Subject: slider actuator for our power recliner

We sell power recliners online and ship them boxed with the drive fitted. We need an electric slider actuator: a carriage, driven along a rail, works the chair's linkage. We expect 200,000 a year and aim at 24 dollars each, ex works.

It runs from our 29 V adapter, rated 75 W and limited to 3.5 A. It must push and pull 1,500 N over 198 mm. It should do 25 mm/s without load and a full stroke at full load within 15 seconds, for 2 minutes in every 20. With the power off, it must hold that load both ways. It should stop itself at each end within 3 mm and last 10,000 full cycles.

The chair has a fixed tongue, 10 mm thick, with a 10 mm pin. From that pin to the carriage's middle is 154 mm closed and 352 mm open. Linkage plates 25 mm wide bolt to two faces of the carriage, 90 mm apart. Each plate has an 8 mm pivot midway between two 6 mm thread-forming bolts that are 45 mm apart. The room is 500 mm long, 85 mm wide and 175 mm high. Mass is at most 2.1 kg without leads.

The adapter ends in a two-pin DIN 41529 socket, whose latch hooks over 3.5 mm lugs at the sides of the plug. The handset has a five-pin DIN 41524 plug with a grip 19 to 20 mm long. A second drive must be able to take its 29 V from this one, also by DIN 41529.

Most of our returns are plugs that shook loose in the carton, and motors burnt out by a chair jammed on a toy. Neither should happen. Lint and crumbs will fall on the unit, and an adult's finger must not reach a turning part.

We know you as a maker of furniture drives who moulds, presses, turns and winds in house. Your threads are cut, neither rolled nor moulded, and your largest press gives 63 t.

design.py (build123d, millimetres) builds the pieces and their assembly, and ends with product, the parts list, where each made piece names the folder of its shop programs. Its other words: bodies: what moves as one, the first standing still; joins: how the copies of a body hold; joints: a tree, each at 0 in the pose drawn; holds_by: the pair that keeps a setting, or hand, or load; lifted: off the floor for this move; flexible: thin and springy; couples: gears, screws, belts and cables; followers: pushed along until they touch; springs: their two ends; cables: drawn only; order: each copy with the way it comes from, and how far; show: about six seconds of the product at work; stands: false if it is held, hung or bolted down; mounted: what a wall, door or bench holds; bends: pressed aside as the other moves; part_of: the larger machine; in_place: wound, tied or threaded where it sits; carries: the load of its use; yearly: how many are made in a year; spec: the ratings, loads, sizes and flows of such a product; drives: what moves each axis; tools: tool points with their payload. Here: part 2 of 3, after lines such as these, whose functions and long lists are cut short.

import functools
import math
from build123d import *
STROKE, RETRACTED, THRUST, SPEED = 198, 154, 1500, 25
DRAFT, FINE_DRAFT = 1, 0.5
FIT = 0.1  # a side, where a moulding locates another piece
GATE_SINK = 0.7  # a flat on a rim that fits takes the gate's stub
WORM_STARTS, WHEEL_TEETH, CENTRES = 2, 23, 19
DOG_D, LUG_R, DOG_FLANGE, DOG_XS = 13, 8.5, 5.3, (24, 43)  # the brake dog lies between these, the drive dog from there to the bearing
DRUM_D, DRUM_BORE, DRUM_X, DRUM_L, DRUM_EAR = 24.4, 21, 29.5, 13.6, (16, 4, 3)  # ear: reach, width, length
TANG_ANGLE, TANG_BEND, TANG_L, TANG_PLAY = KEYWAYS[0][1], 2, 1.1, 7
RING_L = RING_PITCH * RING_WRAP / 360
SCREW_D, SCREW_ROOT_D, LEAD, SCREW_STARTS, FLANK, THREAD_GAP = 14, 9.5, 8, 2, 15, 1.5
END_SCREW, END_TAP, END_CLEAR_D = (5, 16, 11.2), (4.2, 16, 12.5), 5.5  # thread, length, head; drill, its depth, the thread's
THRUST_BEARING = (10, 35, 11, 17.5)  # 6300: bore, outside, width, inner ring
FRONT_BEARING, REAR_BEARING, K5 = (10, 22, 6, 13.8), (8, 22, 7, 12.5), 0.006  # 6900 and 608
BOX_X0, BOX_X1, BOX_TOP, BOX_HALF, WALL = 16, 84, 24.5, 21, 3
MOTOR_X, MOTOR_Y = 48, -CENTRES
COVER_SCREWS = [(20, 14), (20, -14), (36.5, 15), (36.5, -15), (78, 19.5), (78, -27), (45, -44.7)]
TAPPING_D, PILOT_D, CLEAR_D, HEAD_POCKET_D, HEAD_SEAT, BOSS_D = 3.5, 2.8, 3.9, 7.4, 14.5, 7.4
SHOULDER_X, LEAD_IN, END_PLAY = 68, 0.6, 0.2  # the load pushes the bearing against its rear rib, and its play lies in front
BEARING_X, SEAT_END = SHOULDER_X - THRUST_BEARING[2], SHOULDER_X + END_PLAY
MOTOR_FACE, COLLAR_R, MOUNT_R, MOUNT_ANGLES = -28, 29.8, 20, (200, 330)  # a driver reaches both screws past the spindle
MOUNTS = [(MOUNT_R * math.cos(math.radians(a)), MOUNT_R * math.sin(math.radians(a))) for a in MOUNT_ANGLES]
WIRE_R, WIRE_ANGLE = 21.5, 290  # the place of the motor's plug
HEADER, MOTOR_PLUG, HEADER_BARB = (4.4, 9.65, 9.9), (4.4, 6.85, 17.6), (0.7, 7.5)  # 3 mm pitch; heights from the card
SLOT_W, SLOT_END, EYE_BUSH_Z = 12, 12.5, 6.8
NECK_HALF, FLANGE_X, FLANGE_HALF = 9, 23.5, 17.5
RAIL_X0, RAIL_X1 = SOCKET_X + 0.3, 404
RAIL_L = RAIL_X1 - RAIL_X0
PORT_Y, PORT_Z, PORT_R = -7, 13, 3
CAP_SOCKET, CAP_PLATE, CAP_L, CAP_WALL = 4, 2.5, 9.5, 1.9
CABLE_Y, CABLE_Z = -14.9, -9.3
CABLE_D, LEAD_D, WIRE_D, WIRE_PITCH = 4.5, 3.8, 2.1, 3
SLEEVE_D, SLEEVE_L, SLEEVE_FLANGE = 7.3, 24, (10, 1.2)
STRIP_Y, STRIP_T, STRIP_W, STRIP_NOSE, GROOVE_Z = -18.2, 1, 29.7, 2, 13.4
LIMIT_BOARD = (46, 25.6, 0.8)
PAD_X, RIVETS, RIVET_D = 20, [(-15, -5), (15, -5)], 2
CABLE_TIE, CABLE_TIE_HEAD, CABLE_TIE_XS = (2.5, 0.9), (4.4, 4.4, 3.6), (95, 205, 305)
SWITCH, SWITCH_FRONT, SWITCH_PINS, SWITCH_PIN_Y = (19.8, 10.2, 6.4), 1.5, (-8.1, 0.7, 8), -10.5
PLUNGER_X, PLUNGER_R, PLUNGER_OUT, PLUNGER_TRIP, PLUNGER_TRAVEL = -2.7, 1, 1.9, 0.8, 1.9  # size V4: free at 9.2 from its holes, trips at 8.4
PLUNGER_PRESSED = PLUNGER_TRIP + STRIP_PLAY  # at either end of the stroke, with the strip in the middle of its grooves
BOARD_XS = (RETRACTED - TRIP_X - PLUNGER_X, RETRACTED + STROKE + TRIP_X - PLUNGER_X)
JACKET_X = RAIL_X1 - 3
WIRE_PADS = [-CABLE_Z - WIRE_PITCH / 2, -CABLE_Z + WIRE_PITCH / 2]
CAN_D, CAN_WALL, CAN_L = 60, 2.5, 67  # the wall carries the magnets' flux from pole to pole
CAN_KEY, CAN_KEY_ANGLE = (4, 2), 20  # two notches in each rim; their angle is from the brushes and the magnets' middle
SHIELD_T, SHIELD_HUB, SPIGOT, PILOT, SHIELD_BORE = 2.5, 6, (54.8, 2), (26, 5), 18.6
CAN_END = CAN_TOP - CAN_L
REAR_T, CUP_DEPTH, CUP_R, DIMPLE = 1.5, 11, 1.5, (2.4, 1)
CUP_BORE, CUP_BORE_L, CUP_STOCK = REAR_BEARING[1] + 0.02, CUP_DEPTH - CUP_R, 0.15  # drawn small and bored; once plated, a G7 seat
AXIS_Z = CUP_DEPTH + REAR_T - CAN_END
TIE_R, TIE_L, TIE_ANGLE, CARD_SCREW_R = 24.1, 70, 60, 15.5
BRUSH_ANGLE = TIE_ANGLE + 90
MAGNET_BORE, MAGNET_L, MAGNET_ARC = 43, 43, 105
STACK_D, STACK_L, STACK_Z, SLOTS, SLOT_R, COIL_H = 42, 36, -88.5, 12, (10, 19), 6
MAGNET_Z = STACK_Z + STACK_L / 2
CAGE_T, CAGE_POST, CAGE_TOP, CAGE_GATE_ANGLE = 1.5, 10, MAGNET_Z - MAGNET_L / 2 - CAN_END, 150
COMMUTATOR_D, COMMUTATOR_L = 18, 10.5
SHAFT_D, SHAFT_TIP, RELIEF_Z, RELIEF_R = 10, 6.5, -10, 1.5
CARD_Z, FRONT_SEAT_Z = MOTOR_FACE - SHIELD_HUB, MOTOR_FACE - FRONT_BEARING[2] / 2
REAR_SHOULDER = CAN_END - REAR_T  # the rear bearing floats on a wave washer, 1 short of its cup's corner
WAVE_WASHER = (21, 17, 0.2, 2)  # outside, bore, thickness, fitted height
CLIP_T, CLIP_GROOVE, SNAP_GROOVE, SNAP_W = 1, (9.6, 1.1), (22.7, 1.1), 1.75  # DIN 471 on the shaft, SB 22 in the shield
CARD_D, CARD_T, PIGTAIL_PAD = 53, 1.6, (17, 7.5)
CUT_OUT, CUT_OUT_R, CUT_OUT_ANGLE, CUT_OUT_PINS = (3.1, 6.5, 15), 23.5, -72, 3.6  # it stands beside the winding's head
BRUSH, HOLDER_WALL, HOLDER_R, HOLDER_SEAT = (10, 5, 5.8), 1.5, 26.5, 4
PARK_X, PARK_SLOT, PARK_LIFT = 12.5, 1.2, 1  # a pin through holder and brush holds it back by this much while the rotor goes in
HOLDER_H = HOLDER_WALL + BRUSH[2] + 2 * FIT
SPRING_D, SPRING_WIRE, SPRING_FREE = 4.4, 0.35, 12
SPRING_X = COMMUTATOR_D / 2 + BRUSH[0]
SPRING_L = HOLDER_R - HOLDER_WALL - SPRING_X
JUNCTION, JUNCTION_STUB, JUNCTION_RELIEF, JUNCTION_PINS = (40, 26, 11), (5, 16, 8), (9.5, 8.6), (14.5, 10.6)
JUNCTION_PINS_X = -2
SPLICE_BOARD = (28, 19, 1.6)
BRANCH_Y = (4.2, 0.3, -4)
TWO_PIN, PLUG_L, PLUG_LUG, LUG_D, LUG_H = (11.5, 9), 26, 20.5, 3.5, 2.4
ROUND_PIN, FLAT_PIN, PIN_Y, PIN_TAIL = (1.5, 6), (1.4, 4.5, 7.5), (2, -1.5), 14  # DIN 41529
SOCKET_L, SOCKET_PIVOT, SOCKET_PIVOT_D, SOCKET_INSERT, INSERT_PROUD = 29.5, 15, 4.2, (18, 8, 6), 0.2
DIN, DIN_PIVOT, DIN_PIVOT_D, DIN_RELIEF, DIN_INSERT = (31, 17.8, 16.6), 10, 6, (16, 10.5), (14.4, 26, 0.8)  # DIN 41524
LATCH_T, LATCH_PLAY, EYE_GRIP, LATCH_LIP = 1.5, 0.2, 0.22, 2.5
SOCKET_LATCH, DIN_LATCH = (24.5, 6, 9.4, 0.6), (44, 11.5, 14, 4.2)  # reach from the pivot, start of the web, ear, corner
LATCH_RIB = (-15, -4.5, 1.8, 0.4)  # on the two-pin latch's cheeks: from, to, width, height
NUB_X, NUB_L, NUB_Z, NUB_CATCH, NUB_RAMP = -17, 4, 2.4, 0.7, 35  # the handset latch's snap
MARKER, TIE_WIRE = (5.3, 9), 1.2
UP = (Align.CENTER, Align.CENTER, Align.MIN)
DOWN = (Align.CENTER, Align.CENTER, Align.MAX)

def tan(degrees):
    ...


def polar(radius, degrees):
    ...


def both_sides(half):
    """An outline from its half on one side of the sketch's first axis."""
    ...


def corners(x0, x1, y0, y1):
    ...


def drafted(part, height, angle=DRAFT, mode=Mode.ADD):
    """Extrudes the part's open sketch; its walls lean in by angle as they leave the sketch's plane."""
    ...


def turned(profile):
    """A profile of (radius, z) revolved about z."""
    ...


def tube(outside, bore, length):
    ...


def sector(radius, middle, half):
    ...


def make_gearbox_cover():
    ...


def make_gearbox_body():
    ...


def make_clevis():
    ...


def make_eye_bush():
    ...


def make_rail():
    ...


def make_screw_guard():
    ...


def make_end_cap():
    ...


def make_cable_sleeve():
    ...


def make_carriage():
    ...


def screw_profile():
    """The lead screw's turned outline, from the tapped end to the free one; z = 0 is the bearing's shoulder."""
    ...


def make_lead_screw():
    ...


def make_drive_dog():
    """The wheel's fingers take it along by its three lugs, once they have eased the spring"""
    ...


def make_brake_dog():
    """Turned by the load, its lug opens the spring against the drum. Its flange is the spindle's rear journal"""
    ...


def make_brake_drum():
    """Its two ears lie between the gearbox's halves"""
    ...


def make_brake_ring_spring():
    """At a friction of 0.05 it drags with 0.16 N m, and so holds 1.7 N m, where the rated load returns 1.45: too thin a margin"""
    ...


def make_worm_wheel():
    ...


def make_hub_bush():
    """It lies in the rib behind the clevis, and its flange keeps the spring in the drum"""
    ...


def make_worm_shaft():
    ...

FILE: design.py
def shield_casting(stock):
    """The front shield without its groove and tapped holes, with stock in its seat; z = 0 is the face that bears on the gearbox."""
    seat, spigot, seat_top = FRONT_BEARING[1] / 2 - stock, SPIGOT[0] / 2, FRONT_BEARING[2] / 2
    spigot_end, spigot_in = -SHIELD_T - SPIGOT[1], SPIGOT[0] / 2 - 2
    with BuildPart() as shield:
        add(turned([(SHIELD_BORE / 2 + 0.3, PILOT[1]), (PILOT[0] / 2 - 0.6, PILOT[1]), (PILOT[0] / 2 - 0.15, PILOT[1] - 0.5), (PILOT[0] / 2, 0),
                    (CAN_D / 2 - 0.06, 0), (CAN_D / 2, -SHIELD_T), (spigot, -SHIELD_T), (spigot - 0.04, spigot_end + 0.4), (spigot - 0.4, spigot_end),
                    (spigot_in, spigot_end), (spigot_in - 0.3, -SHIELD_T), (14, -SHIELD_T), (13.7, -SHIELD_HUB),
                    (seat + 0.3 + stock, -SHIELD_HUB), (seat, 0.3 + stock - SHIELD_HUB), (seat - stock, seat_top), (SHIELD_BORE / 2, seat_top)]))
        with BuildSketch(Plane.XY.offset(-SHIELD_HUB)):
            with Locations(MOUNTS):
                Circle(4)
            with PolarLocations((TIE_R + CARD_SCREW_R) / 2, 2, TIE_ANGLE):
                RectangleRounded(TIE_R - CARD_SCREW_R + 6, 7.4, 2.5)
        drafted(shield, SHIELD_HUB - SHIELD_T, -3)
        with BuildSketch(Plane.XY.offset(-SHIELD_T)), PolarLocations(CAN_D / 2 - 1.8, 2, BRUSH_ANGLE + CAN_KEY_ANGLE):  # keys set the magnets to the brushes
            Rectangle(3, CAN_KEY[0] - 2 * FIT)
        drafted(shield, 3 * FIT - CAN_KEY[1], 3)
        with BuildSketch(), PolarLocations(WIRE_R, 1, WIRE_ANGLE):
            RectangleRounded(HEADER[0] + 1.8, HEADER[1] + 1.8, 1.2)
        drafted(shield, -SHIELD_T, 6, Mode.SUBTRACT)
    return shield.part


def shield_taps():
    """Thread size and place of each tapped hole: two for the gearbox, two for the tie screws, two for the brush gear."""
    return [(4, place) for place in MOUNTS] + [(d, polar(r, TIE_ANGLE + a)) for d, r in ((4, TIE_R), (3, CARD_SCREW_R)) for a in (0, 180)]


def make_front_shield():
    with BuildPart() as shield:
        add(shield_casting(0))
        with Locations((0, 0, FRONT_SEAT_Z - MOTOR_FACE)):
            Cylinder(SNAP_GROOVE[0] / 2, SNAP_GROOVE[1], align=DOWN, mode=Mode.SUBTRACT)
        for d, place in shield_taps():
            with Locations(place):
                Hole(d / 2)
    return shield.part


def rear_shield_form(t, rim_r):
    """All that lies on the motor's side of the rear shield's inner (t = 0) or outer face, up to 10 over the can's end."""
    cup = CUP_BORE / 2 - CUP_STOCK + t
    top_d, h = DIMPLE
    with BuildPart() as form:
        with BuildSketch(Plane.YZ) as section:
            Polygon((0, 10), (rim_r, 10), (rim_r, -t), (cup, -t), (cup, -CUP_DEPTH - t), (0, -CUP_DEPTH - t), align=None)
            fillet(section.vertices().sort_by_distance((cup, -t))[0], CUP_R + REAR_T - t)
            fillet(section.vertices().sort_by_distance((cup, -CUP_DEPTH - t))[0], CUP_R + t)
        revolve(axis=Axis.Z)
        with Locations((0, 0, -t)), PolarLocations(CAN_D / 2 - CAN_WALL - top_d / 2 - h, 4, TIE_ANGLE + 45):  # dimples centre it in the can
            Cone(top_d / 2 + h, top_d / 2, h, align=UP, mode=Mode.SUBTRACT)
    return form.part


def make_rear_shield():
    with BuildPart() as shield:
        add(rear_shield_form(REAR_T, CAN_D / 2))
        add(rear_shield_form(0, CAN_D), mode=Mode.SUBTRACT)
        Cylinder(CUP_BORE / 2, CUP_BORE_L, align=DOWN, mode=Mode.SUBTRACT)
        with PolarLocations(TIE_R, 2, TIE_ANGLE):
            Hole(4.5 / 2)
    return shield.part


def make_motor_can():
    """Rolled from strip; its butt weld lies on +x, behind the middle of a magnet."""
    with BuildPart() as can:
        Cylinder(CAN_D / 2, CAN_L, align=UP)
        Hole(CAN_D / 2 - CAN_WALL)
        with Locations((0, 0, 0), (0, 0, CAN_L)), PolarLocations(CAN_D / 2, 2, CAN_KEY_ANGLE):
            Box(3 * CAN_WALL, CAN_KEY[0], 2 * CAN_KEY[1], mode=Mode.SUBTRACT)
    return can.part


def make_magnet_cage():
    """It places the magnets while their glue sets, and stands with two feet in the can's notches."""
    inner, outer = MAGNET_BORE / 2 + 0.3, CAN_D / 2 - CAN_WALL - FIT
    with BuildPart() as cage:
        with BuildSketch(Plane.XY.offset(CAGE_TOP - CAGE_T)):
            Circle(outer)
            Circle(inner - 1.5, mode=Mode.SUBTRACT)
            with PolarLocations(TIE_R - 1.5, 2, 90):
                SlotCenterToCenter(3, 4.4, mode=Mode.SUBTRACT)
            with PolarLocations(outer, 2, CAGE_GATE_ANGLE):  # the gate's flat, and its twin, so that the cage fits either way round
                Rectangle(2 * GATE_SINK, outer, mode=Mode.SUBTRACT)
        drafted(cage, CAGE_T)
        with BuildSketch(Plane.XY.offset(CAGE_TOP)):
            for side in (1, -1):
                with PolarLocations((inner + outer) / 2, 2, side * MAGNET_ARC / 2), Locations((0, side * (CAGE_T / 2 + FIT))):
                    Rectangle(outer - inner - 0.6, CAGE_T)
        drafted(cage, CAGE_POST)
        chamfer(cage.edges().group_by(Axis.Z)[-1], 0.3)
        with BuildSketch(*[Plane.XZ.rotated((0, 0, CAN_KEY_ANGLE + a)) for a in (0, 180)]):
            toe, toe_h, top = CAN_D / 2 - 0.3, CAN_KEY[1] - FIT, CAGE_TOP - CAGE_T
            Polygon((outer - 1.9, 0), (toe, 0), (toe, toe_h), (outer, toe_h), (outer, top), (outer - 2, top), align=None)
        extrude(amount=CAN_KEY[0] / 2 - FIT, both=True)
    return cage.part


def make_magnet():
    with BuildPart() as magnet:
        with BuildSketch(Plane.XZ.rotated((0, 0, -MAGNET_ARC / 2))):
            Polygon(*corners(MAGNET_BORE / 2, CAN_D / 2 - CAN_WALL - 0.05, -MAGNET_L / 2, MAGNET_L / 2), align=None)
        revolve(axis=Axis.Z, revolution_arc=MAGNET_ARC)
    return magnet.part


def armature_slots():
    inner, outer = SLOT_R
    with BuildSketch() as slots, PolarLocations(0, SLOTS):
        Polygon(*both_sides([(inner, 1.1), (outer - 1, 3.2), (outer, 2)]), align=None)
    return slots.sketch


def make_armature_stack():
    with BuildPart() as stack:
        with BuildSketch():
            Circle(STACK_D / 2)
            Circle(SHAFT_D / 2, mode=Mode.SUBTRACT)
            add(armature_slots(), mode=Mode.SUBTRACT)
            with PolarLocations(STACK_D / 2, SLOTS):
                Rectangle(6, 2, mode=Mode.SUBTRACT)
        extrude(amount=STACK_L)
    return stack.part


def make_armature_winding():
    with BuildPart() as winding:
        with BuildSketch(Plane.YZ) as heads:
            for z0 in (-COIL_H, STACK_L):
                Polygon(*corners(SHAFT_D / 2 + 1.5, SLOT_R[1] + 0.3, z0, z0 + COIL_H), align=None)
            rows = heads.vertices().group_by(Axis.Y)
            fillet(rows[0] + rows[-1], 4)
        revolve(axis=Axis.Z)
        extrude(armature_slots(), STACK_L, dir=(0, 0, 1))
    return winding.part


def make_commutator():
    with BuildPart() as commutator:
        Cylinder(COMMUTATOR_D / 2, COMMUTATOR_L, align=UP)
        chamfer(commutator.edges().group_by(Axis.Z)[-1], 0.5)
        with PolarLocations(COMMUTATOR_D / 2, SLOTS, 180 / SLOTS):
            Box(1.6, 0.5, COMMUTATOR_L, align=UP, mode=Mode.SUBTRACT)
        Cylinder(SHAFT_D / 2 + 1.5, COIL_H, align=DOWN)
        Hole(SHAFT_D / 2)
    return commutator.part


def make_brush_holder():
    inner, way = COMMUTATOR_D / 2 + 0.8, BRUSH[1] / 2 + FIT
    with BuildPart() as holder:
        Cylinder(inner + 4, HOLDER_WALL, align=UP)
        with BuildSketch():
            with PolarLocations(0, 2):
                Polygon(*corners(inner, HOLDER_R, -way - HOLDER_WALL, way + HOLDER_WALL), align=None)
            with PolarLocations(CARD_SCREW_R, 2, 90):
                Circle(4.7)
        drafted(holder, HOLDER_H)
        with BuildSketch(Plane.XY.offset(HOLDER_WALL)), PolarLocations(0, 2):
            Polygon(*corners(inner - 1, HOLDER_R - HOLDER_WALL, -way, way), align=None)
        drafted(holder, HOLDER_H, -FINE_DRAFT, Mode.SUBTRACT)
        with BuildSketch(Plane.XY.offset(HOLDER_WALL + 1.8)), PolarLocations(0, 2):  # the pigtail follows the brush as it wears
            Polygon(*corners(PARK_X, PIGTAIL_PAD[0] + PARK_LIFT + 0.6, 0, 6), align=None)
            Polygon(*corners(PARK_X, PARK_X + PARK_SLOT, -6, 0), align=None)
        drafted(holder, HOLDER_H, -DRAFT, Mode.SUBTRACT)
        Cylinder(inner - 0.2, HOLDER_WALL, align=UP, mode=Mode.SUBTRACT)
        add(holder_screw_holes(), mode=Mode.SUBTRACT)
    return holder.part


def holder_screw_holes():
    with BuildPart() as holes, PolarLocations(CARD_SCREW_R, 2, 90):
        add(turned([(0, 0), (3.2, 0), (3.1, HOLDER_SEAT), (1.7, HOLDER_SEAT), (1.6, HOLDER_H), (0, HOLDER_H)]))
    return holes.part


def make_brush_card():
    with BuildPart() as card:
        with BuildSketch():
            Circle(CARD_D / 2)
            Circle(SHIELD_BORE / 2, mode=Mode.SUBTRACT)
            with PolarLocations(CARD_SCREW_R, 2, 90):
                Circle(3.2 / 2, mode=Mode.SUBTRACT)
            with PolarLocations(TIE_R + 3, 2, 90):
                SlotCenterToCenter(6, 5, mode=Mode.SUBTRACT)
        extrude(amount=CARD_T)
    return card.part


def make_brush():
    with BuildPart() as brush:
        with BuildSketch():
            Polygon(*corners(0, SPRING_X, -BRUSH[1] / 2, BRUSH[1] / 2), align=None)
            Circle(COMMUTATOR_D / 2, mode=Mode.SUBTRACT)
        extrude(amount=BRUSH[2])
        with Locations((PARK_X - PARK_SLOT / 2, 0, BRUSH[2])):
            Box(PARK_SLOT, BRUSH[1], PARK_SLOT, align=DOWN, mode=Mode.SUBTRACT)
    return brush.part


def make_brush_spring():
    return tube(SPRING_D, SPRING_D - 2 * SPRING_WIRE, SPRING_L)


def make_thermal_cut_out():
    with BuildPart() as cut_out:
        Box(*CUT_OUT, align=UP)
        fillet(cut_out.edges().filter_by(Axis.Z), 1)
    return cut_out.part


# Limit switches


def strip_holes():
    """Diameter and place of each hole: for the boards' rivets, and under their solder joints."""
    one = [(3.5, (x, SWITCH_PIN_Y)) for x in SWITCH_PINS] + [(7, (x, -CABLE_Z)) for x in (-PAD_X, PAD_X)] + [(RIVET_D + FIT, place) for place in RIVETS]
    return [(d, (board - RAIL_X0 + x, y)) for board in BOARD_XS for d, (x, y) in one]


def strip_slots():
    """Width and ends of each slot for the ties."""
    leg = (WIRE_PITCH + WIRE_D + FIT + CABLE_TIE[1]) / 2
    return [(1.3, *[(x - RAIL_X0 + s * CABLE_TIE[0] / 2, y - CABLE_Z) for s in (-1, 1)]) for x in CABLE_TIE_XS for y in (-leg, leg)]


def strip_outline():
    """Its nose leads it into the rail's grooves."""
    return both_sides([(0, STRIP_W / 2 - STRIP_NOSE), (2 * STRIP_NOSE, STRIP_W / 2), (RAIL_L, STRIP_W / 2)])


def make_switch_strip():
    with BuildPart() as strip:
        with BuildSketch():
            Polygon(*reversed(strip_outline()), align=None)
            for d, place in strip_holes():
                with Locations(place):
                    Circle(d / 2, mode=Mode.SUBTRACT)
            for width, start, end in strip_slots():
                SlotCenterPoint((Vector(start) + end) / 2, end, width, mode=Mode.SUBTRACT)
        extrude(amount=STRIP_T)
    return strip.part


def make_cable_tie():
    """Drawn tight round the strip and the two wires on it."""
    width, t = CABLE_TIE
    span, height = WIRE_PITCH + WIRE_D + FIT, STRIP_T + WIRE_D + FIT
    with BuildPart() as tie:
        with BuildSketch(Plane.YZ), Locations((0, height / 2)):
            RectangleRounded(span + 2 * t, height + 2 * t, t)
            Rectangle(span, height, mode=Mode.SUBTRACT)
        extrude(amount=width / 2, both=True)
        with Locations((0, t, height)):
            Box(*CABLE_TIE_HEAD, align=UP)
    return tie.part


def make_limit_board():
    with BuildPart() as board:
        with BuildSketch():
            RectangleRounded(*LIMIT_BOARD[:2], 1)
            with Locations(RIVETS):
                Circle((RIVET_D + FIT) / 2, mode=Mode.SUBTRACT)
        extrude(amount=LIMIT_BOARD[2])
    return board.part


def make_limit_switch():
    """A subminiature micro switch on its side, with angled terminals, in its board's coordinates."""
    length, height, t = SWITCH
    back = SWITCH_FRONT - height
    with BuildPart() as switch:
        with BuildSketch():
            Polygon(*corners(-length / 2, length / 2, back, SWITCH_FRONT), align=None)
            with Locations((0, back + 2.9)), GridLocations(9.5, 0, 2, 1):
                Circle(2.35 / 2, mode=Mode.SUBTRACT)
        extrude(amount=t)
        with BuildSketch(Plane.XY.offset(t / 2)), Locations((PLUNGER_X, SWITCH_FRONT)):
            Rectangle(2 * PLUNGER_R + 0.1, 6)
            Polygon(*corners(-2.05, 2.05, -3 - PLUNGER_TRAVEL, -2), align=None)
        extrude(amount=1.5, both=True, mode=Mode.SUBTRACT)
        with BuildSketch(*[Plane.YZ.offset(x) for x in SWITCH_PINS]):
            y, z = SWITCH_PIN_Y, t / 2
            Polygon((back, z + 0.25), (y - 0.25, z + 0.25), (y - 0.25, 0), (y + 0.25, 0), (y + 0.25, z - 0.25), (back, z - 0.25), align=None)
        extrude(amount=0.6, both=True)
    return switch.part


def make_switch_plunger():
    with BuildPart() as plunger:
        with BuildSketch():
            Polygon(*corners(-PLUNGER_R, PLUNGER_R, -2, PLUNGER_OUT - PLUNGER_R), align=None)
            Polygon(*corners(-2, 2, -3, -2), align=None)
            with Locations((0, PLUNGER_OUT - PLUNGER_R)):
                Circle(PLUNGER_R)
        extrude(amount=1.45, both=True)
    return plunger.part


# Harness


def strain_relief(length, root_d, ribs):
    """A ribbed cone along +x."""
    step, profile = length / ribs, [(0, 0)]
    for k in range(ribs):
        r = root_d / 2 - k * step * tan(3.5)
        profile += [(r - 0.8, k * step), (r - 0.8, (k + 0.3) * step), (r, (k + 0.38) * step), (r - 0.05, (k + 0.92) * step)]
    return Rot(0, 90, 0) * turned([*profile, (r - 0.5, length), (0, length)])


def along_x(d, x0, x1, y=0):
    return Solid.make_cylinder(d / 2, x1 - x0, Plane((x0, y, 0), x_dir=(0, 1, 0), z_dir=(1, 0, 0)))


def pivots(d, half_width):
    """A pin through a connector's two sides, along y."""
    r, end = d / 2, half_width + LUG_H
    return Rot(90, 0, 90) * turned(both_sides([(0, end), (r - 0.5, end - 0.05), (r, end - 0.5)]))


def make_splice_board():
    with BuildPart() as board:
        with BuildSketch():
            RectangleRounded(*SPLICE_BOARD[:2], 1)
        extrude(amount=SPLICE_BOARD[2])
    return board.part


def junction_cables(reach):
    """The ends of the four cables that the junction is moulded over; the three leads lie jacket to jacket."""
    edge = SPLICE_BOARD[0] / 2
    with BuildPart() as cables:
        with BuildSketch(Plane.YZ.offset(-edge)):
            SlotCenterPoint(((BRANCH_Y[0] + BRANCH_Y[2]) / 2, 0), (BRANCH_Y[2], 0), CABLE_D)
        extrude(amount=edge - reach)
        add(along_x(CABLE_D, edge, reach))
    return cables.part


def make_junction():
    length, width, t = JUNCTION
    stub_l, stub_w, stub_t = JUNCTION_STUB
    with BuildPart() as junction:
        with BuildSketch():
            RectangleRounded(length, width, 3.5)
        drafted(junction, t / 2, 3)
        fillet(junction.edges().group_by(Axis.Z)[-1], 1.8)
        with BuildSketch():
            with Locations((-length / 2, 0)):
                RectangleRounded(2 * stub_l, stub_w, 1)
            with Locations((length / 2, 0)):
                RectangleRounded(3, 12.5, 0.6)
        drafted(junction, stub_t / 2, 3)
        with BuildSketch(Plane((JUNCTION_PINS_X, 0, t / 2))), GridLocations(*JUNCTION_PINS, 2, 2):  # left by the pins that hold the board
            Circle(1.1)
        drafted(junction, -t / 2, mode=Mode.SUBTRACT)
        mirror(about=Plane.XY)
        with Locations((length / 2 - 0.3, 0)):
            add(strain_relief(*JUNCTION_RELIEF, 3))
        with Locations((0, 0, -SPLICE_BOARD[2] / 2)):
            add(make_splice_board(), mode=Mode.SUBTRACT)
        add(junction_cables(length), mode=Mode.SUBTRACT)
    return junction.part


def two_pin_body(length, pin_x, pin_d):
    """The grip of a two-pin plug or socket; it reaches from the cable's entry toward -x."""
    width, t = TWO_PIN
    with BuildPart() as body:
        with BuildSketch() as plan:
            Polygon(*both_sides([(-length, width / 2), (-11, width / 2), (0, width / 2 - 0.5)]), align=None)
            ends = plan.vertices().group_by(Axis.X)
            fillet(ends[0] + ends[-1], 1.2)
        drafted(body, t / 2, 2)
        fillet(body.edges().group_by(Axis.Z)[-1], 0.8)
        with Locations((-6.5, 0, t / 2)), GridLocations(1.4, 0, 6, 1):
            Box(0.8, 6, 0.2, align=UP)
        mirror(about=Plane.XY)
        with Locations((-pin_x, 0)):
            add(pivots(pin_d, width / 2))
    return body.part


def make_round_pin():
    d, out = ROUND_PIN
    with BuildPart() as pin:
        add(along_x(d, -out, PIN_TAIL))
        fillet(pin.edges().sort_by(Axis.X)[0], 0.5)
        add(along_x(d + 0.7, 2, PIN_TAIL))
    return pin.part


def make_flat_pin():
    t, width, out = FLAT_PIN
    with BuildPart() as pin:
        with BuildSketch(Plane.XZ) as blade:
            Polygon(*corners(-out, PIN_TAIL, -width / 2, width / 2), align=None)
            fillet(blade.vertices().group_by(Axis.X)[0], 1.5)
            with Locations((4, 0)):
                Circle(1, mode=Mode.SUBTRACT)
        extrude(amount=t / 2, both=True)
    return pin.part


def plug_insert(reach):
    """The two pins, crimped on their lead."""
    with BuildPart() as insert:
        for y, pin in zip(PIN_Y, (make_round_pin(), make_flat_pin())):
            with Locations((-PLUG_L, y)):
                add(pin)
        add(along_x(LEAD_D, PIN_TAIL - PLUG_L, reach))
    return insert.part


def make_supply_plug():
    with BuildPart() as plug:
        add(two_pin_body(PLUG_L, PLUG_LUG, LUG_D))
        add(plug_insert(1), mode=Mode.SUBTRACT)
    return plug.part


def make_two_pin_insert():
    with BuildPart() as insert:
        Box(*SOCKET_INSERT, align=(Align.MIN, Align.CENTER, Align.CENTER))
        with BuildSketch(Plane.YZ):
            with Locations((PIN_Y[0], 0)):
                Circle(ROUND_PIN[0] / 2 + FIT)
            with Locations((PIN_Y[1], 0)):
                Rectangle(FLAT_PIN[0] + 2 * FIT, FLAT_PIN[1] + 2 * FIT)
        extrude(amount=10, mode=Mode.SUBTRACT)
    return insert.part


def socket_insert(reach):
    """The room of the two-pin insert and its lead."""
    with BuildPart() as insert:
        with Locations((-SOCKET_L - INSERT_PROUD, 0)):
            Box(*SOCKET_INSERT, align=(Align.MIN, Align.CENTER, Align.CENTER))
        add(along_x(LEAD_D, -SOCKET_PIVOT, reach))
    return insert.part


def make_auxiliary_socket():
    with BuildPart() as socket:
        add(two_pin_body(SOCKET_L, SOCKET_PIVOT, SOCKET_PIVOT_D))
        add(socket_insert(1), mode=Mode.SUBTRACT)
    return socket.part


def make_five_pin_insert():
    d, length, _ = DIN_INSERT
    with BuildPart() as insert:
        add(along_x(d, 0, length))
        with BuildSketch(Plane.YZ):
            Circle(d / 2 - 0.4)
            Circle(5.8, mode=Mode.SUBTRACT)
            with Locations((0, 5.6)):
                Rectangle(2.6, 2)
            with Locations([polar(3.5, -45 * k) for k in range(5)]):
                Circle(0.8)
        extrude(amount=9, mode=Mode.SUBTRACT)
    return insert.part


def din_insert(reach):
    """The room of the five-pin insert and its lead."""
    d, length, proud = DIN_INSERT
    with BuildPart() as insert:
        add(along_x(d, -DIN[0] - proud, length - DIN[0] - proud))
        add(along_x(CABLE_D, -DIN_PIVOT, reach))
    return insert.part


def make_handset_socket():
    length, width, t = DIN
    with BuildPart() as socket:
        with BuildSketch(Plane.YZ) as section:
            Rectangle(2 * width, t)
            for turn in (0, 180):
                with PolarLocations(16 - width / 2, 1, turn):
                    Circle(16, mode=Mode.INTERSECT)
            fillet(section.vertices(), 2)
        extrude(amount=-length)
        split(bisect_by=Plane.XY)
        draft(socket.faces().filter_by(Axis.X), Plane.XY, DRAFT)
        fillet([e for e in socket.edges() if e.bounding_box().size.X < 1 and e.bounding_box().max.Z > 1], 0.8)
        mirror(about=Plane.XY)
        with BuildSketch(Plane.XY.offset(NUB_Z - 1)), Locations((NUB_X - DIN_PIVOT, 0)), GridLocations(0, width, 1, 2):  # ledges for the latch's nubs
            Rectangle(NUB_L + 2, 2 * (NUB_CATCH + FIT))
        drafted(socket, t / 2, -DRAFT, Mode.SUBTRACT)
        with Locations((-0.2, 0)):
            add(strain_relief(*DIN_RELIEF, 5))
        with Locations((-DIN_PIVOT, 0)):
            add(pivots(DIN_PIVOT_D, width / 2))
        add(din_insert(DIN_RELIEF[0]), mode=Mode.SUBTRACT)
    return socket.part


def latch_section(width, t, sizes):
    """The channel of a latch on a socket of that width and thickness."""
    inner, floor, (ear, corner) = width / 2 + LATCH_PLAY, -t / 2 - LATCH_PLAY, sizes[2:]
    with BuildSketch() as section:
        outer, high, low = inner + LATCH_T, ear * tan(DRAFT), -floor * tan(DRAFT)
        half = [(outer - 1.3 * low, floor - LATCH_T), (outer, 0), (outer - high, ear), (inner + high, ear), (inner - low, floor)]
        Polygon(*half, *[(-y, z) for y, z in reversed(half)], align=None)
        fillet(section.vertices().group_by(Axis.Y)[1], corner)
        fillet(section.vertices().group_by(Axis.Y)[0], corner + LATCH_T)
    return section.sketch


def latch_channel(width, t, sizes, top, pivot_d, notch):
    """A channel that swings about y on its socket, with a notch in each side for the plug's lugs."""
    reach, web_from, ear, _ = sizes
    floor = -t / 2 - LATCH_PLAY
    with BuildPart() as latch:
        with BuildSketch(Plane.YZ.offset(-reach)):
            add(latch_section(width, t, sizes))
        extrude(amount=reach + ear)
        with BuildSketch(Plane.XZ):
            bottom = floor - LATCH_T - 0.1
            Polygon((0, top), (0.2 - reach, top), (-reach, 0), (0.3 - reach, bottom), (-web_from - 0.2, bottom), (-web_from, -ear / 2 + 1), (0, -ear / 2 + 1), align=None)
            Circle(ear / 2)
            Circle((pivot_d - EYE_GRIP) / 2, mode=Mode.SUBTRACT)  # tight on the soft pivot, so it stays as set
            add(notch, mode=Mode.SUBTRACT)
        extrude(amount=width, both=True, mode=Mode.INTERSECT)
    return latch.part


def make_auxiliary_latch():
    with BuildSketch() as hook, Locations((SOCKET_PIVOT - SOCKET_L - INSERT_PROUD - PLUG_L + PLUG_LUG, 0)):  # snaps over the plug's lug
        Circle(LUG_D / 2 + 0.03)
        throat = LUG_D / 2 - 2 * FIT
        Polygon((-throat, 0), (throat, 0), (throat, 1.5), (throat + 1, 5), (-throat - 1, 5), (-throat, 1.5), align=None)
    x0, x1, rib_w, rib_h = LATCH_RIB
    with BuildPart() as latch:
        add(latch_channel(*TWO_PIN, SOCKET_LATCH, 4.4, SOCKET_PIVOT_D, hook.sketch))
        for side in (1, -1):
            with BuildSketch(Plane.XZ.offset(side * (TWO_PIN[0] / 2 + LATCH_PLAY + LATCH_T - FIT))), Locations(((x0 + x1) / 2, 0)):
                SlotOverall(x1 - x0, rib_w)
            drafted(latch, side * (rib_h + FIT), 30)
    return latch.part


def nub_windows():
    """The two openings in the handset latch's web, through which the mould forms the underside of its nubs"""
    crest, cheek = DIN[1] / 2 - NUB_CATCH, DIN[1] / 2 + LATCH_PLAY + 0.25
    with BuildPart() as windows:
        with BuildSketch(Plane.XY.offset(NUB_Z)), Locations((NUB_X, (crest + cheek) / 2)):
            Rectangle(NUB_L, cheek - crest)
        drafted(windows, -DIN[2] * 0.8, -FINE_DRAFT)
        split(bisect_by=Plane((0, crest, NUB_Z), z_dir=(0, -1, -tan(NUB_RAMP))))
        mirror(about=Plane.XZ)
    return windows.part


def make_handset_latch():
    """For a handset's DIN 41524 plug with a grip of 19 to 20 in length. Two nubs snap over the socket, and let go at about 6 N on its end."""
    crest, cheek, top = DIN[1] / 2 - NUB_CATCH, DIN[1] / 2 + LATCH_PLAY + 0.5, 4.5
    with BuildSketch() as notch, Locations((-28, -1)):
        Polygon((-4, 0), (4, 0), (6, 8), (-8, 8), align=None)
        fillet(notch.vertices().group_by(Axis.Y)[0], 4)
    with BuildPart() as latch:
        with BuildSketch(Plane.YZ.offset(NUB_X)):  # nubs
            Polygon((crest, NUB_Z), (cheek, NUB_Z - (cheek - crest) / tan(NUB_RAMP)), (cheek, top - FIT), (crest + 0.05, NUB_Z + 0.6), align=None)
            mirror(about=Plane.YZ)
        extrude(amount=NUB_L / 2, both=True)
        add(latch_channel(*DIN[1:], DIN_LATCH, top, DIN_PIVOT_D, notch.sketch))
        add(nub_windows(), mode=Mode.SUBTRACT)
        with BuildSketch(Plane.YZ.offset(0.4 - DIN_LATCH[0])):  # a lip that closes behind the handset's plug
            RectangleRounded(DIN[1] + 1, DIN[2] + 1, 4.5)
            with Locations((0, LATCH_LIP - DIN[2] / 2)):
                Rectangle(2 * DIN[1], DIN[2], align=(Align.CENTER, Align.MIN), mode=Mode.SUBTRACT)
        extrude(amount=LATCH_T)
    return latch.part


def make_cable_marker():
    return tube(MARKER[0], CABLE_D, MARKER[1])

def make_twist_tie():
    """A loop round three strands of a lead, two below and one above, and its twisted ends."""
    with BuildLine() as loop:
        FilletPolyline(*[(0, *polar(LEAD_D / math.sqrt(3) + LEAD_D + TIE_WIRE, a)) for a in (90, 210, 330)], radius=(LEAD_D + TIE_WIRE) / 2, close=True)
    path = loop.wire()
    with BuildPart() as tie:
        with BuildSketch(Plane(path @ 0, z_dir=path % 0)):
            Circle(TIE_WIRE / 2)
        sweep(path=path)
        with Locations((0, 0, path.bounding_box().max.Z)):
            Cylinder(TIE_WIRE / 2 - 0.1, 5, rotation=(35, -40, 0), align=UP)
    return tie.part


# Standard parts


def pan_screw(d, length, head_d, head_h, point):
    """A pan head screw with a cross recess; point is the length and the end diameter of its tip."""
    with BuildPart() as screw:
        with BuildSketch(Plane.XZ):
            with BuildLine():
                Polyline((0, head_h), (0, -length), (point[1] / 2, -length), (d / 2, point[0] - length), (d / 2, 0), (head_d / 2, 0), (head_d / 2, head_h / 2))
                TangentArc((0, head_h), (head_d / 2, head_h / 2), tangent=(1, 0))
            make_face()
        revolve(axis=Axis.Z)
        with BuildSketch(Plane.XZ, Plane.YZ):
            Polygon((-0.6 * d, head_h), (-0.15 * d, 0.25 * head_h), (0.15 * d, 0.25 * head_h), (0.6 * d, head_h), (0, 2 * head_h), align=None)
        extrude(amount=0.13 * d, both=True, mode=Mode.SUBTRACT)
    return screw.part


def make_tapping_screw(length):
    return pan_screw(TAPPING_D, length, 6.6, 2.9, (2.8, 0.7))


def make_machine_screw(d, length):
    return pan_screw(d, length, *{3: (5.6, 2.4), 4: (8, 3.1)}[d], (0.12 * d, 0.77 * d))


def make_tie_screw():
    with BuildPart() as screw:
        add(turned([(0, -TIE_L), (1.55, -TIE_L), (2, 0.5 - TIE_L), (2, 0), (3.5, 0), (3.5, 3.6), (3.15, 4), (0, 4)]))
        with BuildSketch(Plane.XY.offset(4)):
            RegularPolygon(1.5, 6, major_radius=False)
        extrude(amount=-2.2, mode=Mode.SUBTRACT)
    return screw.part


def make_inner_ring(bearing):
    return tube(bearing[3], bearing[0], bearing[2])


def make_outer_ring(bearing):
    with BuildPart() as ring:
        Cylinder(bearing[1] / 2, bearing[2], align=UP)
        chamfer(ring.edges().filter_by(GeomType.CIRCLE), 0.3)
        Hole(bearing[3] / 2 + 0.3)
    return ring.part


def make_spindle_screw():
    d, length, head = END_SCREW
    with BuildPart() as screw:
        add(turned([(0, -length), (d / 2 - 0.5, -length), (d / 2, 0.5 - length), (d / 2, (d - head) / 2), (head / 2, 0), (0, 0)]))
        with BuildSketch():
            RegularPolygon(1.5, 6, major_radius=False)
        extrude(amount=-2.2, mode=Mode.SUBTRACT)
    return screw.part


def make_circlip():
    with BuildPart() as clip:
        with BuildSketch():
            with Locations((-0.4, 0)):
                Circle(6.2)
            with Locations((6.2, 2), (6.2, -2)):
                Circle(1.6)
                Circle(0.75, mode=Mode.SUBTRACT)
            Circle(CLIP_GROOVE[0] / 2, mode=Mode.SUBTRACT)
            Rectangle(9, 0.9, align=(Align.MIN, Align.CENTER), mode=Mode.SUBTRACT)
        extrude(amount=CLIP_T)
    return clip.part


def make_snap_ring():
    with BuildPart() as ring:
        with BuildSketch():
            add(sector(SNAP_GROOVE[0] / 2, 0, 165))
            Circle(SNAP_GROOVE[0] / 2 - SNAP_W, mode=Mode.SUBTRACT)
        extrude(amount=CLIP_T)
    return ring.part


def make_wave_washer():
    d, bore, t, height = WAVE_WASHER
    r, swing = (d + bore) / 4, (height - t) / 2
    with BuildPart() as washer:
        with BuildLine():
            wave = Spline(*[(*polar(r, a), height / 2 + swing * math.cos(math.radians(3 * a))) for a in range(0, 360, 10)], periodic=True)
        with BuildSketch(Plane.XZ), Locations((r, height - t / 2)):
            Rectangle((d - bore) / 2, t)
        sweep(binormal=Pos(0, 0, 1) * wave)
    return washer.part


def plug_nose(play):
    """The motor plug's nose, keyed by one cut corner."""
    with BuildSketch(Plane.XY.offset(HEADER[2])) as nose:
        Rectangle(2.6 + play, WIRE_PITCH + 2.6 + play)
        chamfer(nose.vertices().sort_by_distance((5, 5))[0], 0.8)
    return nose.sketch


def make_motor_header():
    side, (barb, barb_z) = -HEADER[0] / 2, HEADER_BARB
    with BuildPart() as header:
        Box(*HEADER, align=UP)
        extrude(plug_nose(FIT), -7, mode=Mode.SUBTRACT)
        with BuildSketch(Plane.XZ):
            Polygon((side, barb_z), (side, barb_z + 1.8), (side - barb, barb_z), align=None)
        extrude(amount=0.8, both=True)
    return header.part


def make_motor_plug():
    side, (barb, barb_z), top = -HEADER[0] / 2, HEADER_BARB, MOTOR_PLUG[2]
    arm = side - barb - FIT
    with BuildPart() as plug:
        with Locations((0, 0, HEADER[2])):
            Box(*MOTOR_PLUG[:2], top - HEADER[2], align=UP)
        extrude(plug_nose(0), -6.3)
        with BuildSketch(Plane.XZ):
            Polygon((side, top - 1), (side, top), (arm - 1, top), (arm - 1, barb_z - 1.2), (arm, barb_z - 1.2), (side - FIT, barb_z), (arm, barb_z),
                    (arm, top - 1), align=None)
        extrude(amount=1.7, both=True)
    return plug.part


def make_rivet():
    grip, r = STRIP_T + LIMIT_BOARD[2], RIVET_D / 2
    with BuildPart() as rivet:
        with BuildSketch(Plane.XZ):
            with BuildLine():
                Polyline((1.75, 0), (r, 0), (r, -grip), (1.75, -grip))
                TangentArc((0, -grip - 1.2), (1.75, -grip), tangent=(1, 0))
                Line((0, -grip - 1.2), (0, 1.2))
                TangentArc((0, 1.2), (1.75, 0), tangent=(1, 0))
            make_face()
        revolve(axis=Axis.Z)
    return rivet.part


# Places

DRIVE = Pos(0, 0, AXIS_Z)
MOTOR = DRIVE * Pos(MOTOR_X, MOTOR_Y, 0)
STATOR = MOTOR * Pos(0, 0, CAN_END) * Rot(0, 0, BRUSH_ANGLE)
CARD = MOTOR * Pos(0, 0, CARD_Z) * Rot(0, 0, BRUSH_ANGLE) * Rot(180, 0, 0)
CUT_OUT_AT = CARD * Rot(0, 0, CUT_OUT_ANGLE) * Pos(CUT_OUT_R, 0, CARD_T)
HOLDER = MOTOR * Pos(0, 0, CARD_Z - CARD_T - HOLDER_H) * Rot(0, 0, BRUSH_ANGLE)
BRUSHES = [HOLDER * Rot(0, 0, a) * Pos(0, 0, HOLDER_WALL) for a in (0, 180)]
BOARDS = [DRIVE * Pos(x, STRIP_Y + STRIP_T, 0) * Rot(-90, 0, 0) for x in BOARD_XS]
SWITCHES = [board * Pos(0, 0, LIMIT_BOARD[2]) for board in BOARDS]
PLUNGERS = [switch * Pos(PLUNGER_X, SWITCH_FRONT - pressed, SWITCH[2] / 2) for switch, pressed in zip(SWITCHES, (PLUNGER_PRESSED, 0))]
CARD_PADS = [(Rot(0, 0, BRUSH_ANGLE - WIRE_ANGLE) * Pos(WIRE_R, s * WIRE_PITCH / 2)).position for s in (1, -1)]
HEADER_AT = MOTOR * Rot(0, 0, WIRE_ANGLE) * Pos(WIRE_R, 0, CARD_Z)
SLEEVE_AT = DRIVE * Pos(RAIL_X1, CABLE_Y, CABLE_Z)
MARKER_AT = SLEEVE_AT * Pos(SLEEVE_L + 1.5, -0.2, 0) * Rot(0, 0, -14)
JUNCTION_AT = Pos(303.5, -115.5, JUNCTION[2] / 2) * Rot(0, 0, 6.5)
PLUG_AT = Pos(100.9, -79.7, TWO_PIN[1] / 2 + 0.2) * Rot(0, 0, -13)
SOCKET_AT = Pos(98.4, -103.1, 8.7) * Rot(0, 0, -8) * Rot(-125, 0, 0)
DIN_AT = Pos(118.1, -145.8, 12.1) * Rot(0, 0, 8) * Rot(-42, 0, 0)
TIES = [Pos(193.7, -97.6, 4.2) * Rot(0, 0, -8), Pos(193.7, -125, 4.2)]


def spindle(x):
    return DRIVE * Pos(x, 0, 0) * Rot(0, 90, 0)


def point(place, *xyz):
    return list((place * Pos(*xyz)).position)


def way(place, *xyz):
    return list((place * Pos(*xyz)).position - place.position)


def on(place, xyz, heading):
    """A cable's point and heading, given in a piece's coordinates."""
    return point(place, *xyz), way(place, *heading)


def cable(d, finish, *stations):
    """A cable through points; one without a heading takes that of its neighbours."""
    points = [Vector(*(s[0] if len(s) == 2 else s)) for s in stations]
    through = []
    for k, station in enumerate(stations):
        heading = Vector(*station[1]) if len(station) == 2 else (points[k + 1] - points[k]).normalized() + (points[k] - points[k - 1]).normalized()
        through.append(["frame", list(points[k]), list(heading.normalized())])
    return {"d": d, "finish": finish, "through": through}


def strand(tie, angle, sense):
    """One of the three strands in a twist tie."""
    return on(TIES[tie], (0, *polar(LEAD_D / math.sqrt(3), angle)), (sense, 0, 0))


if __name__ == "__main__":
    eye_bush, cover_screw, cap_screw = make_eye_bush(), make_tapping_screw(25), make_tapping_screw(13)
    motor_screw, tie_screw, card_screw = make_machine_screw(4, 8), make_tie_screw(), make_machine_screw(3, 10)
    magnet, brush, brush_spring, twist_tie, cable_tie = make_magnet(), make_brush(), make_brush_spring(), make_twist_tie(), make_cable_tie()
    limit_board, limit_switch, plunger, rivet = make_limit_board(), make_limit_switch(), make_switch_plunger(), make_rivet()
    front_seat, rear_seat, circlip = MOTOR * Pos(0, 0, FRONT_SEAT_Z), MOTOR * Pos(0, 0, REAR_SHOULDER - REAR_BEARING[2]), make_circlip()
    assembly = Compound(children=[
        DRIVE * make_gearbox_body(),  # Gearbox body-1
        DRIVE * make_gearbox_cover(),  # Gearbox cover-1
        *[DRIVE * Pos(x, y, HEAD_SEAT) * cover_screw for x, y in COVER_SCREWS],  # Cover screw
        DRIVE * make_clevis(),  # Clevis-1
        *[DRIVE * Rot(a, 0, 0) * Pos(0, 0, EYE_BUSH_Z) * eye_bush for a in (0, 180)],  # Eye bush
        DRIVE * Pos(RAIL_X0, 0, 0) * make_rail(),  # Rail-1
        DRIVE * Pos(RAIL_X0, 0, 0) * make_screw_guard(),  # Screw guard-1
        DRIVE * Pos(RAIL_X1, 0, 0) * make_end_cap(),  # End cap-1
        *[Pos(0, PORT_Y, z) * spindle(RAIL_X1 + CAP_PLATE) * cap_screw for z in (PORT_Z, -PORT_Z)],  # Cap screw
        DRIVE * Pos(RETRACTED, 0, 0) * make_carriage(),  # Carriage-1
        spindle(SHOULDER_X) * make_lead_screw(),  # Lead screw-1
        spindle(BEARING_X) * make_inner_ring(THRUST_BEARING),  # Thrust bearing inner-1
        spindle(BEARING_X) * make_outer_ring(THRUST_BEARING),  # Thrust bearing outer-1
        spindle(MOTOR_X) * make_worm_wheel(),  # Worm wheel-1
        spindle(DOG_XS[1]) * make_drive_dog(),  # Drive dog-1
        spindle(DOG_XS[0]) * make_brake_dog(),  # Brake dog-1
        spindle(DOG_XS[0]) * Rot(180, 0, 0) * make_spindle_screw(),  # Spindle screw-1
        spindle(DRUM_X) * make_brake_drum(),  # Brake drum-1
        spindle(DRUM_X + (DRUM_L - RING_L) / 2) * Rot(0, 0, TANG_ANGLE) * make_brake_ring_spring(),  # Brake ring spring-1
        spindle(FLANGE_X + 2 * FIT) * make_hub_bush(),  # Hub bush-1
        MOTOR * make_worm_shaft(),  # Worm shaft-1
        MOTOR * Pos(0, 0, MOTOR_FACE) * make_front_shield(),  # Front shield-1
        HEADER_AT * make_motor_header(),  # Motor header-1
        HEADER_AT * make_motor_plug(),  # Motor plug-1
        *[MOTOR * Pos(x, y, MOTOR_FACE + WALL) * motor_screw for x, y in MOUNTS],  # Motor screw
        front_seat * make_inner_ring(FRONT_BEARING),  # Worm bearing inner-1
        front_seat * make_outer_ring(FRONT_BEARING),  # Worm bearing outer-1
        *[front_seat * Pos(0, 0, z) * circlip for z in (-CLIP_T, FRONT_BEARING[2])],  # Circlip
        front_seat * Pos(0, 0, -CLIP_T) * make_snap_ring(),  # Snap ring-1
        rear_seat * make_inner_ring(REAR_BEARING),  # Motor bearing inner-1
        rear_seat * make_outer_ring(REAR_BEARING),  # Motor bearing outer-1
        rear_seat * Pos(0, 0, -WAVE_WASHER[3]) * make_wave_washer(),  # Wave washer-1
        CARD * make_brush_card(),  # Brush card-1
        CUT_OUT_AT * make_thermal_cut_out(),  # Thermal cut-out-1
        HOLDER * make_brush_holder(),  # Brush holder-1
        *[HOLDER * Pos(0, y, HOLDER_SEAT) * Rot(180, 0, 0) * card_screw for y in (CARD_SCREW_R, -CARD_SCREW_R)],  # Holder screw
        *[place * brush for place in BRUSHES],  # Brush
        *[place * Pos(SPRING_X, 0, BRUSH[2] / 2) * Rot(0, 90, 0) * brush_spring for place in BRUSHES],  # Brush spring
        MOTOR * Pos(0, 0, STACK_Z) * make_armature_stack(),  # Armature stack-1
        MOTOR * Pos(0, 0, STACK_Z) * make_armature_winding(),  # Armature winding-1
        MOTOR * Pos(0, 0, STACK_Z + STACK_L + COIL_H) * make_commutator(),  # Commutator-1
        STATOR * make_motor_can(),  # Motor can-1
        STATOR * make_magnet_cage(),  # Magnet cage-1
        *[MOTOR * Pos(0, 0, MAGNET_Z) * Rot(0, 0, BRUSH_ANGLE + a) * magnet for a in (0, 180)],  # Magnet
        MOTOR * Pos(0, 0, CAN_END) * make_rear_shield(),  # Rear shield-1
        *[MOTOR * Pos(*polar(TIE_R, TIE_ANGLE + a), CAN_END - REAR_T) * Rot(180, 0, 0) * tie_screw for a in (0, 180)],  # Tie screw
        DRIVE * Pos(RAIL_X0, STRIP_Y, 0) * Rot(-90, 0, 0) * make_switch_strip(),  # Switch strip-1
        *[DRIVE * Pos(x, STRIP_Y, CABLE_Z) * Rot(-90, 0, 0) * cable_tie for x in CABLE_TIE_XS],  # Cable tie
        *[place * limit_board for place in BOARDS],  # Limit board
        *[place * limit_switch for place in SWITCHES],  # Limit switch
        *[place * plunger for place in PLUNGERS],  # Switch plunger
        *[place * Pos(x, y, 0) * rivet for place in SWITCHES for x, y in RIVETS],  # Rivet
        SLEEVE_AT * Rot(0, 90, 0) * make_cable_sleeve(),  # Cable sleeve-1
        MARKER_AT * Rot(0, 90, 0) * make_cable_marker(),  # Cable marker-1
        JUNCTION_AT * make_junction(),  # Junction-1
        JUNCTION_AT * Pos(0, 0, -SPLICE_BOARD[2] / 2) * make_splice_board(),  # Splice board-1
        PLUG_AT * make_supply_plug(),  # Supply plug-1
        PLUG_AT * Pos(-PLUG_L, PIN_Y[0], 0) * make_round_pin(),  # Round pin-1
        PLUG_AT * Pos(-PLUG_L, PIN_Y[1], 0) * make_flat_pin(),  # Flat pin-1
        SOCKET_AT * make_auxiliary_socket(),  # Auxiliary socket-1
        SOCKET_AT * Pos(-SOCKET_L - INSERT_PROUD, 0, 0) * make_two_pin_insert(),  # Two pin insert-1
        SOCKET_AT * Pos(-SOCKET_PIVOT, 0, 0) * make_auxiliary_latch(),  # Auxiliary latch-1
        DIN_AT * make_handset_socket(),  # Handset socket-1
        DIN_AT * Pos(-DIN[0] - DIN_INSERT[2], 0, 0) * make_five_pin_insert(),  # Five pin insert-1
        DIN_AT * Pos(-DIN_PIVOT, 0, 0) * make_handset_latch(),  # Handset latch-1
        *[place * twist_tie for place in TIES],  # Twist tie
    ])

BLACK, PVC_BLACK = "#2b2b2e plastic", "#232326 plastic"
THRUST_UNIT = "deep groove ball bearing 6300-2Z, 10 x 35 x 11"
MICRO_SWITCH = "subminiature changeover micro switch V4, pin plunger, 5 A 30 V DC"


def made(name, material, finish, **more):
    return name, {"folder": name.lower().replace(" ", "_"), "material": material, "finish": finish, **more}


def copies(name, count):
    return [f"{name}-{k + 1}" for k in range(count)]


def put(names, heading, travel, **more):
    return {"put": names, "from": heading, "travel": travel, **more}


def limit_pad(board, end, core):
    """Where a wire lies on its pad of a limit board, on its way toward the motor."""
    return on(SWITCHES[board], (end * PAD_X, WIRE_PADS[core], WIRE_D / 2), (-1, 0, 0))


def in_rail(x, rise, across):
    return on(DRIVE, (x, STRIP_Y + STRIP_T + rise, CABLE_Z + across), (-1, 0, 0))


def motor_wires(core, finish):
    """One of the motor's two wires. They change sides between the boards, so each switch lies in another leg."""
    side = (0.5 - core) * WIRE_PITCH
    pad = CARD_PADS[core]
    return [
        cable(WIRE_D, finish, in_rail(JACKET_X, CABLE_D / 2, 0.7 * side), limit_pad(1, 1, core)),
        cable(WIRE_D, finish, limit_pad(1, -1, core), in_rail(CABLE_TIE_XS[2], 1.1, side), in_rail(275, 1.1 + 2.4 * core, side),
              in_rail(235, 1.1 + 2.4 * core, -side), in_rail(CABLE_TIE_XS[1], 1.1, -side), limit_pad(0, 1, 1 - core)),
        cable(WIRE_D, finish, limit_pad(0, -1, 1 - core), in_rail(CABLE_TIE_XS[0], 1.1, -side), in_rail(RAIL_X0 + 1, 1.1, -side),
              on(DRIVE, (62, -23.5, CABLE_Z - side), (-0.45, -1, 0)), on(CARD, (pad.X, pad.Y, -MOTOR_PLUG[2]), Z)),
        cable(1, "copper", on(CARD, (pad.X, pad.Y, -MOTOR_PLUG[2]), Z), on(CARD, pad, Z))]  # the plug's contact and the header's pin


X, Y, Z, MINUS_X, MINUS_Z = [1, 0, 0], [0, 1, 0], [0, 0, 1], [-1, 0, 0], [0, 0, -1]
LOW, HIGH = LEAD_D / 2 + 0.1, 1.5 * LEAD_D + 0.9

product = {
    "name": "Recliner slider actuator",
    "yearly": 200000,
    "pieces": {
        **dict([
            made("Gearbox body", "PA6-GF30", BLACK),
            made("Gearbox cover", "PA6-GF30", BLACK),
            made("Clevis", "PA6-GF30", BLACK),
            made("Eye bush", "mild steel S235", "zinc steel"),
            made("Rail", "aluminium 6063-T6", "aluminium"),
            made("Screw guard", "aluminium 6063-T6", "#18181b paint"),
            made("End cap", "PA6-GF30", BLACK),
            made("Carriage", "acetal (POM)", "#f0f0f2 plastic"),
            made("Lead screw", "steel C45", "blackened steel", threads=[
                {"male": False, "d": END_SCREW[0], "pitch": 0.8, "from": [0, 0, screw_profile()[0][1]], "to": [0, 0, screw_profile()[0][1] + END_TAP[2]]}]),
            made("Worm wheel", "acetal (POM)", "#ece8dc plastic"),
            made("Drive dog", "sintered steel", "steel"),
            made("Brake dog", "sintered steel", "steel"),
            made("Brake drum", "sintered steel", "steel"),
            made("Hub bush", "PA6", "#d8d0b8 plastic"),
            made("Worm shaft", "alloy steel 42CrMo4", "steel"),
            made("Brake ring spring", "spring steel", "steel"),
            made("Front shield", "aluminium A380", "aluminium"),
            made("Rear shield", "steel DC01", "zinc steel"),
            made("Motor can", "steel DC01", "black paint"),
            made("Magnet cage", "PA6", "#d8d0b8 plastic"),
            made("Brush holder", "PA6-GF30 V0", "#7a4a26 plastic"),
            made("Brush card", "FR4", "green plastic"),
            made("Brush spring", "stainless steel 304", "stainless steel"),
            made("Switch strip", "PVC", "#8c8c90 plastic"),
            made("Limit board", "FR4", "green plastic"),
            made("Cable sleeve", "PVC", PVC_BLACK),
            made("Junction", "PVC", PVC_BLACK),
            made("Splice board", "FR4", "green plastic"),
            made("Supply plug", "PVC", PVC_BLACK),
            made("Auxiliary socket", "PVC", PVC_BLACK),
            made("Handset socket", "PVC", PVC_BLACK),
            made("Auxiliary latch", "PA6", BLACK, flexible=True),
            made("Handset latch", "PA6", BLACK, flexible=True),
        ]),
        "Cover screw": {"bought": "TAPPING 3.5x25", "finish": "zinc steel"},
        "Cap screw": {"bought": "TAPPING 3.5x13", "finish": "zinc steel"},
        # The spindle, motor, tie and holder screws go in with thread locker, which no join lists
        "Motor screw": {"bought": "ISO7045 M4x8"},
        "Tie screw": {"bought": f"ISO4762 M4x{TIE_L}", "finish": "zinc steel"},
        "Holder screw": {"bought": "ISO7045 M3x10"},
        "Spindle screw": {"bought": "ISO10642 M5x16"},
        "Rivet": {"bought": "RIVET 2x1.8"},
        "Thrust bearing inner": {"bought": THRUST_UNIT, "material": "bearing steel 100Cr6", "finish": "steel", "grams": 14},
        "Thrust bearing outer": {"bought": THRUST_UNIT, "material": "bearing steel 100Cr6", "finish": "steel", "grams": 39},
        "Worm bearing inner": {"bought": "BEARING 6900"},
        "Worm bearing outer": {"bought": "BEARING 6900"},
        "Motor bearing inner": {"bought": "BEARING 608"},
        "Motor bearing outer": {"bought": "BEARING 608"},
        "Circlip": {"bought": "circlip DIN 471 10 x 1", "material": "spring steel", "finish": "blackened steel", "grams": 0.3, "flexible": True},
        "Snap ring": {"bought": "snap ring SB 22 for a bore", "material": "spring steel", "finish": "blackened steel", "grams": 0.8, "flexible": True},
        "Wave washer": {"bought": "wave spring washer 21 x 17 x 0.2, 3.2 high when free", "material": "spring steel",
                        "finish": "blackened steel", "grams": 0.2, "flexible": True},
        "Thermal cut-out": {"bought": "bimetal thermal cut-out 110 C, self-resetting, 8 A 30 V DC", "material": "PBT-GF30", "finish": "white plastic", "grams": 1},
        "Motor header": {"bought": "two-pole upright header, 3 mm pitch, keyed, 5 A", "material": "PBT-GF30", "finish": "black plastic", "grams": 0.5},
        "Motor plug": {"bought": "two-pole crimp plug with latch, 3 mm pitch, keyed, 5 A", "material": "PA6", "finish": "white plastic", "grams": 0.6},
        "Cable tie": {"bought": "cable tie 2.5 mm, trimmed", "material": "PA6", "finish": "white plastic", "grams": 0.1},
        "Magnet": {"bought": f"ferrite stator magnet segment 55 x 43 x 43, {MAGNET_ARC} degrees, radially oriented", "material": "ferrite",
                   "finish": "dark grey paint", "grams": 55},
        "Armature stack": {"bought": "lamination stack 42 x 36 with 12 coated slots", "material": "electrical steel", "finish": "steel", "grams": 219},
        "Armature winding": {"bought": "enamelled copper wire 0.4, class F, 12 coils of 60 turns", "material": "copper", "finish": "copper", "grams": 120},
        "Commutator": {"bought": "hook commutator 18 x 10, 12 bars", "material": "copper", "finish": "copper", "grams": 11},
        "Brush": {"bought": "carbon brush 5 x 5.8 x 10 with pigtail and parking groove, 5 A", "material": "graphite", "finish": "dark grey paint", "grams": 1},
        "Limit switch": {"bought": MICRO_SWITCH, "material": "PBT-GF30", "finish": "black plastic", "grams": 1.6},
        "Switch plunger": {"bought": MICRO_SWITCH, "material": "acetal (POM)", "finish": "#c0281e plastic", "grams": 0.1},
        "Round pin": {"bought": "round crimp pin DIN 41529, 5 A", "material": "brass C260", "finish": "chrome", "grams": 0.5},
        "Flat pin": {"bought": "flat crimp pin DIN 41529, 5 A", "material": "brass C260", "finish": "chrome", "grams": 1},
        "Two pin insert": {"bought": "two-pole socket insert DIN 41529, 5 A", "material": "PBT-GF30", "finish": "black plastic", "grams": 1.5},
        "Five pin insert": {"bought": "five-pole socket insert DIN 41524 with shell, 5 A", "material": "PBT-GF30", "finish": "chrome", "grams": 6},
        "Cable marker": {"bought": "cable marker tag, wrapped on", "material": "PVC", "finish": "white plastic", "grams": 0.1},
        "Twist tie": {"bought": "twist tie", "material": "PVC", "finish": "black plastic", "grams": 0.1, "flexible": True},
    },
    "bodies": {
        "frame": ["Gearbox body-1"],
        "carriage": ["Carriage-1"],
        "spindle": ["Lead screw-1", "Thrust bearing inner-1", "Worm wheel-1", "Drive dog-1", "Brake dog-1", "Brake ring spring-1", "Spindle screw-1"],
        "rotor": ["Worm shaft-1", "Armature stack-1", "Armature winding-1", "Commutator-1", *copies("Circlip", 2), "Worm bearing inner-1", "Motor bearing inner-1"],
        "inner plunger": ["Switch plunger-1"],
        "outer plunger": ["Switch plunger-2"],
        "auxiliary latch": ["Auxiliary latch-1"],
        "handset latch": ["Handset latch-1"],
    },
    "joins": [
        *[["Clevis-1", bush, "overmould"] for bush in copies("Eye bush", 2)],
        *[[segment, "Motor can-1", "glue"] for segment in copies("Magnet", 2)],
        *[[ring, "Worm shaft-1", "press"] for ring in ("Worm bearing inner-1", "Motor bearing inner-1")],
        *[[f"Limit switch-{k}", f"Limit board-{k}", "solder"] for k in (1, 2)],
        *[[tie, "Switch strip-1", "tie"] for tie in copies("Cable tie", 3)],
        ["Motor header-1", "Brush card-1", "solder"],
        ["Thermal cut-out-1", "Brush card-1", "solder"],
        ["Motor plug-1", "Motor header-1", "snap"],
        ["Armature stack-1", "Worm shaft-1", "press"],
        ["Commutator-1", "Worm shaft-1", "press"],
        ["Armature winding-1", "Armature stack-1", "tie"],
        ["Thrust bearing inner-1", "Lead screw-1", "press"],
        ["Junction-1", "Splice board-1", "overmould"],
        ["Supply plug-1", "Round pin-1", "overmould"],
        ["Supply plug-1", "Flat pin-1", "overmould"],
        ["Auxiliary socket-1", "Two pin insert-1", "overmould"],
        ["Handset socket-1", "Five pin insert-1", "overmould"],
    ],
    "joints": [
        {"name": "stroke", "type": "slide", "on": "frame", "moves": "carriage", "at": [0, 0, AXIS_Z], "axis": X, "range": [0, STROKE]},
        {"name": "screw", "type": "hinge", "on": "frame", "moves": "spindle", "at": [BEARING_X, 0, AXIS_Z], "axis": X},
        {"name": "motor", "type": "hinge", "on": "frame", "moves": "rotor", "at": point(MOTOR, 0, 0, CARD_Z), "axis": Z},
        {"name": "inner limit", "type": "slide", "on": "frame", "moves": "inner plunger", "at": point(PLUNGERS[0], 0, 0, 0), "axis": Z,
         "range": [-PLUNGER_PRESSED, PLUNGER_TRAVEL - PLUNGER_PRESSED]},
        {"name": "outer limit", "type": "slide", "on": "frame", "moves": "outer plunger", "at": point(PLUNGERS[1], 0, 0, 0), "axis": Z, "range": [0, PLUNGER_TRAVEL]},
        {"name": "auxiliary latch", "type": "hinge", "on": "frame", "moves": "auxiliary latch", "at": point(SOCKET_AT, -SOCKET_PIVOT, 0, 0),
         "axis": way(SOCKET_AT, 0, -1, 0), "range": [0, 103], "holds_by": ["Auxiliary latch-1", "Auxiliary socket-1"], "lifted": True},
        {"name": "handset latch", "type": "hinge", "on": "frame", "moves": "handset latch", "at": point(DIN_AT, -DIN_PIVOT, 0, 0),
         "axis": way(DIN_AT, 0, -1, 0), "range": [0, 113], "holds_by": ["Handset latch-1", "Handset socket-1"], "lifted": True},
    ],
    "couples": [
        {"follows": "screw", "drive": "stroke", "ratio": -360 / LEAD, "between": ["Lead screw-1", "Carriage-1"], "starts": SCREW_STARTS},
        {"follows": "motor", "drive": "screw", "ratio": WHEEL_TEETH / WORM_STARTS, "between": ["Worm shaft-1", "Worm wheel-1"], "starts": WORM_STARTS},
    ],
    "followers": [
        {"joint": "inner limit", "between": ["Switch plunger-1", "Carriage-1"], "toward": -1},
        {"joint": "outer limit", "between": ["Switch plunger-2", "Carriage-1"], "toward": -1},
    ],
    # Screw, worm and brake run in lithium grease with PTFE (friction 0.08). The 29 V motor has 4.6 ohm and gives 0.126 N m an ampere, less 0.012;
    # x 11.5 x 0.78 (worm), less 0.18 for the eased spring, x 0.71 (screw) x 2 pi / 8 mm, that is 1500 N at 2.63 A (76 W) and 15 mm/s,
    # for 2 minutes in 20, and 2000 N at 3.5 A. 25 mm/s is asked without load; drag leaves about 24.5.
    # The brake holds both ways; the wheel's fingers ease it whenever the motor turns.
    "drives": [{"joint": "stroke", "by": ["Magnet-1", "Armature stack-1"], "rated": THRUST, "peak": 2000, "speed": SPEED, "brake": True}],
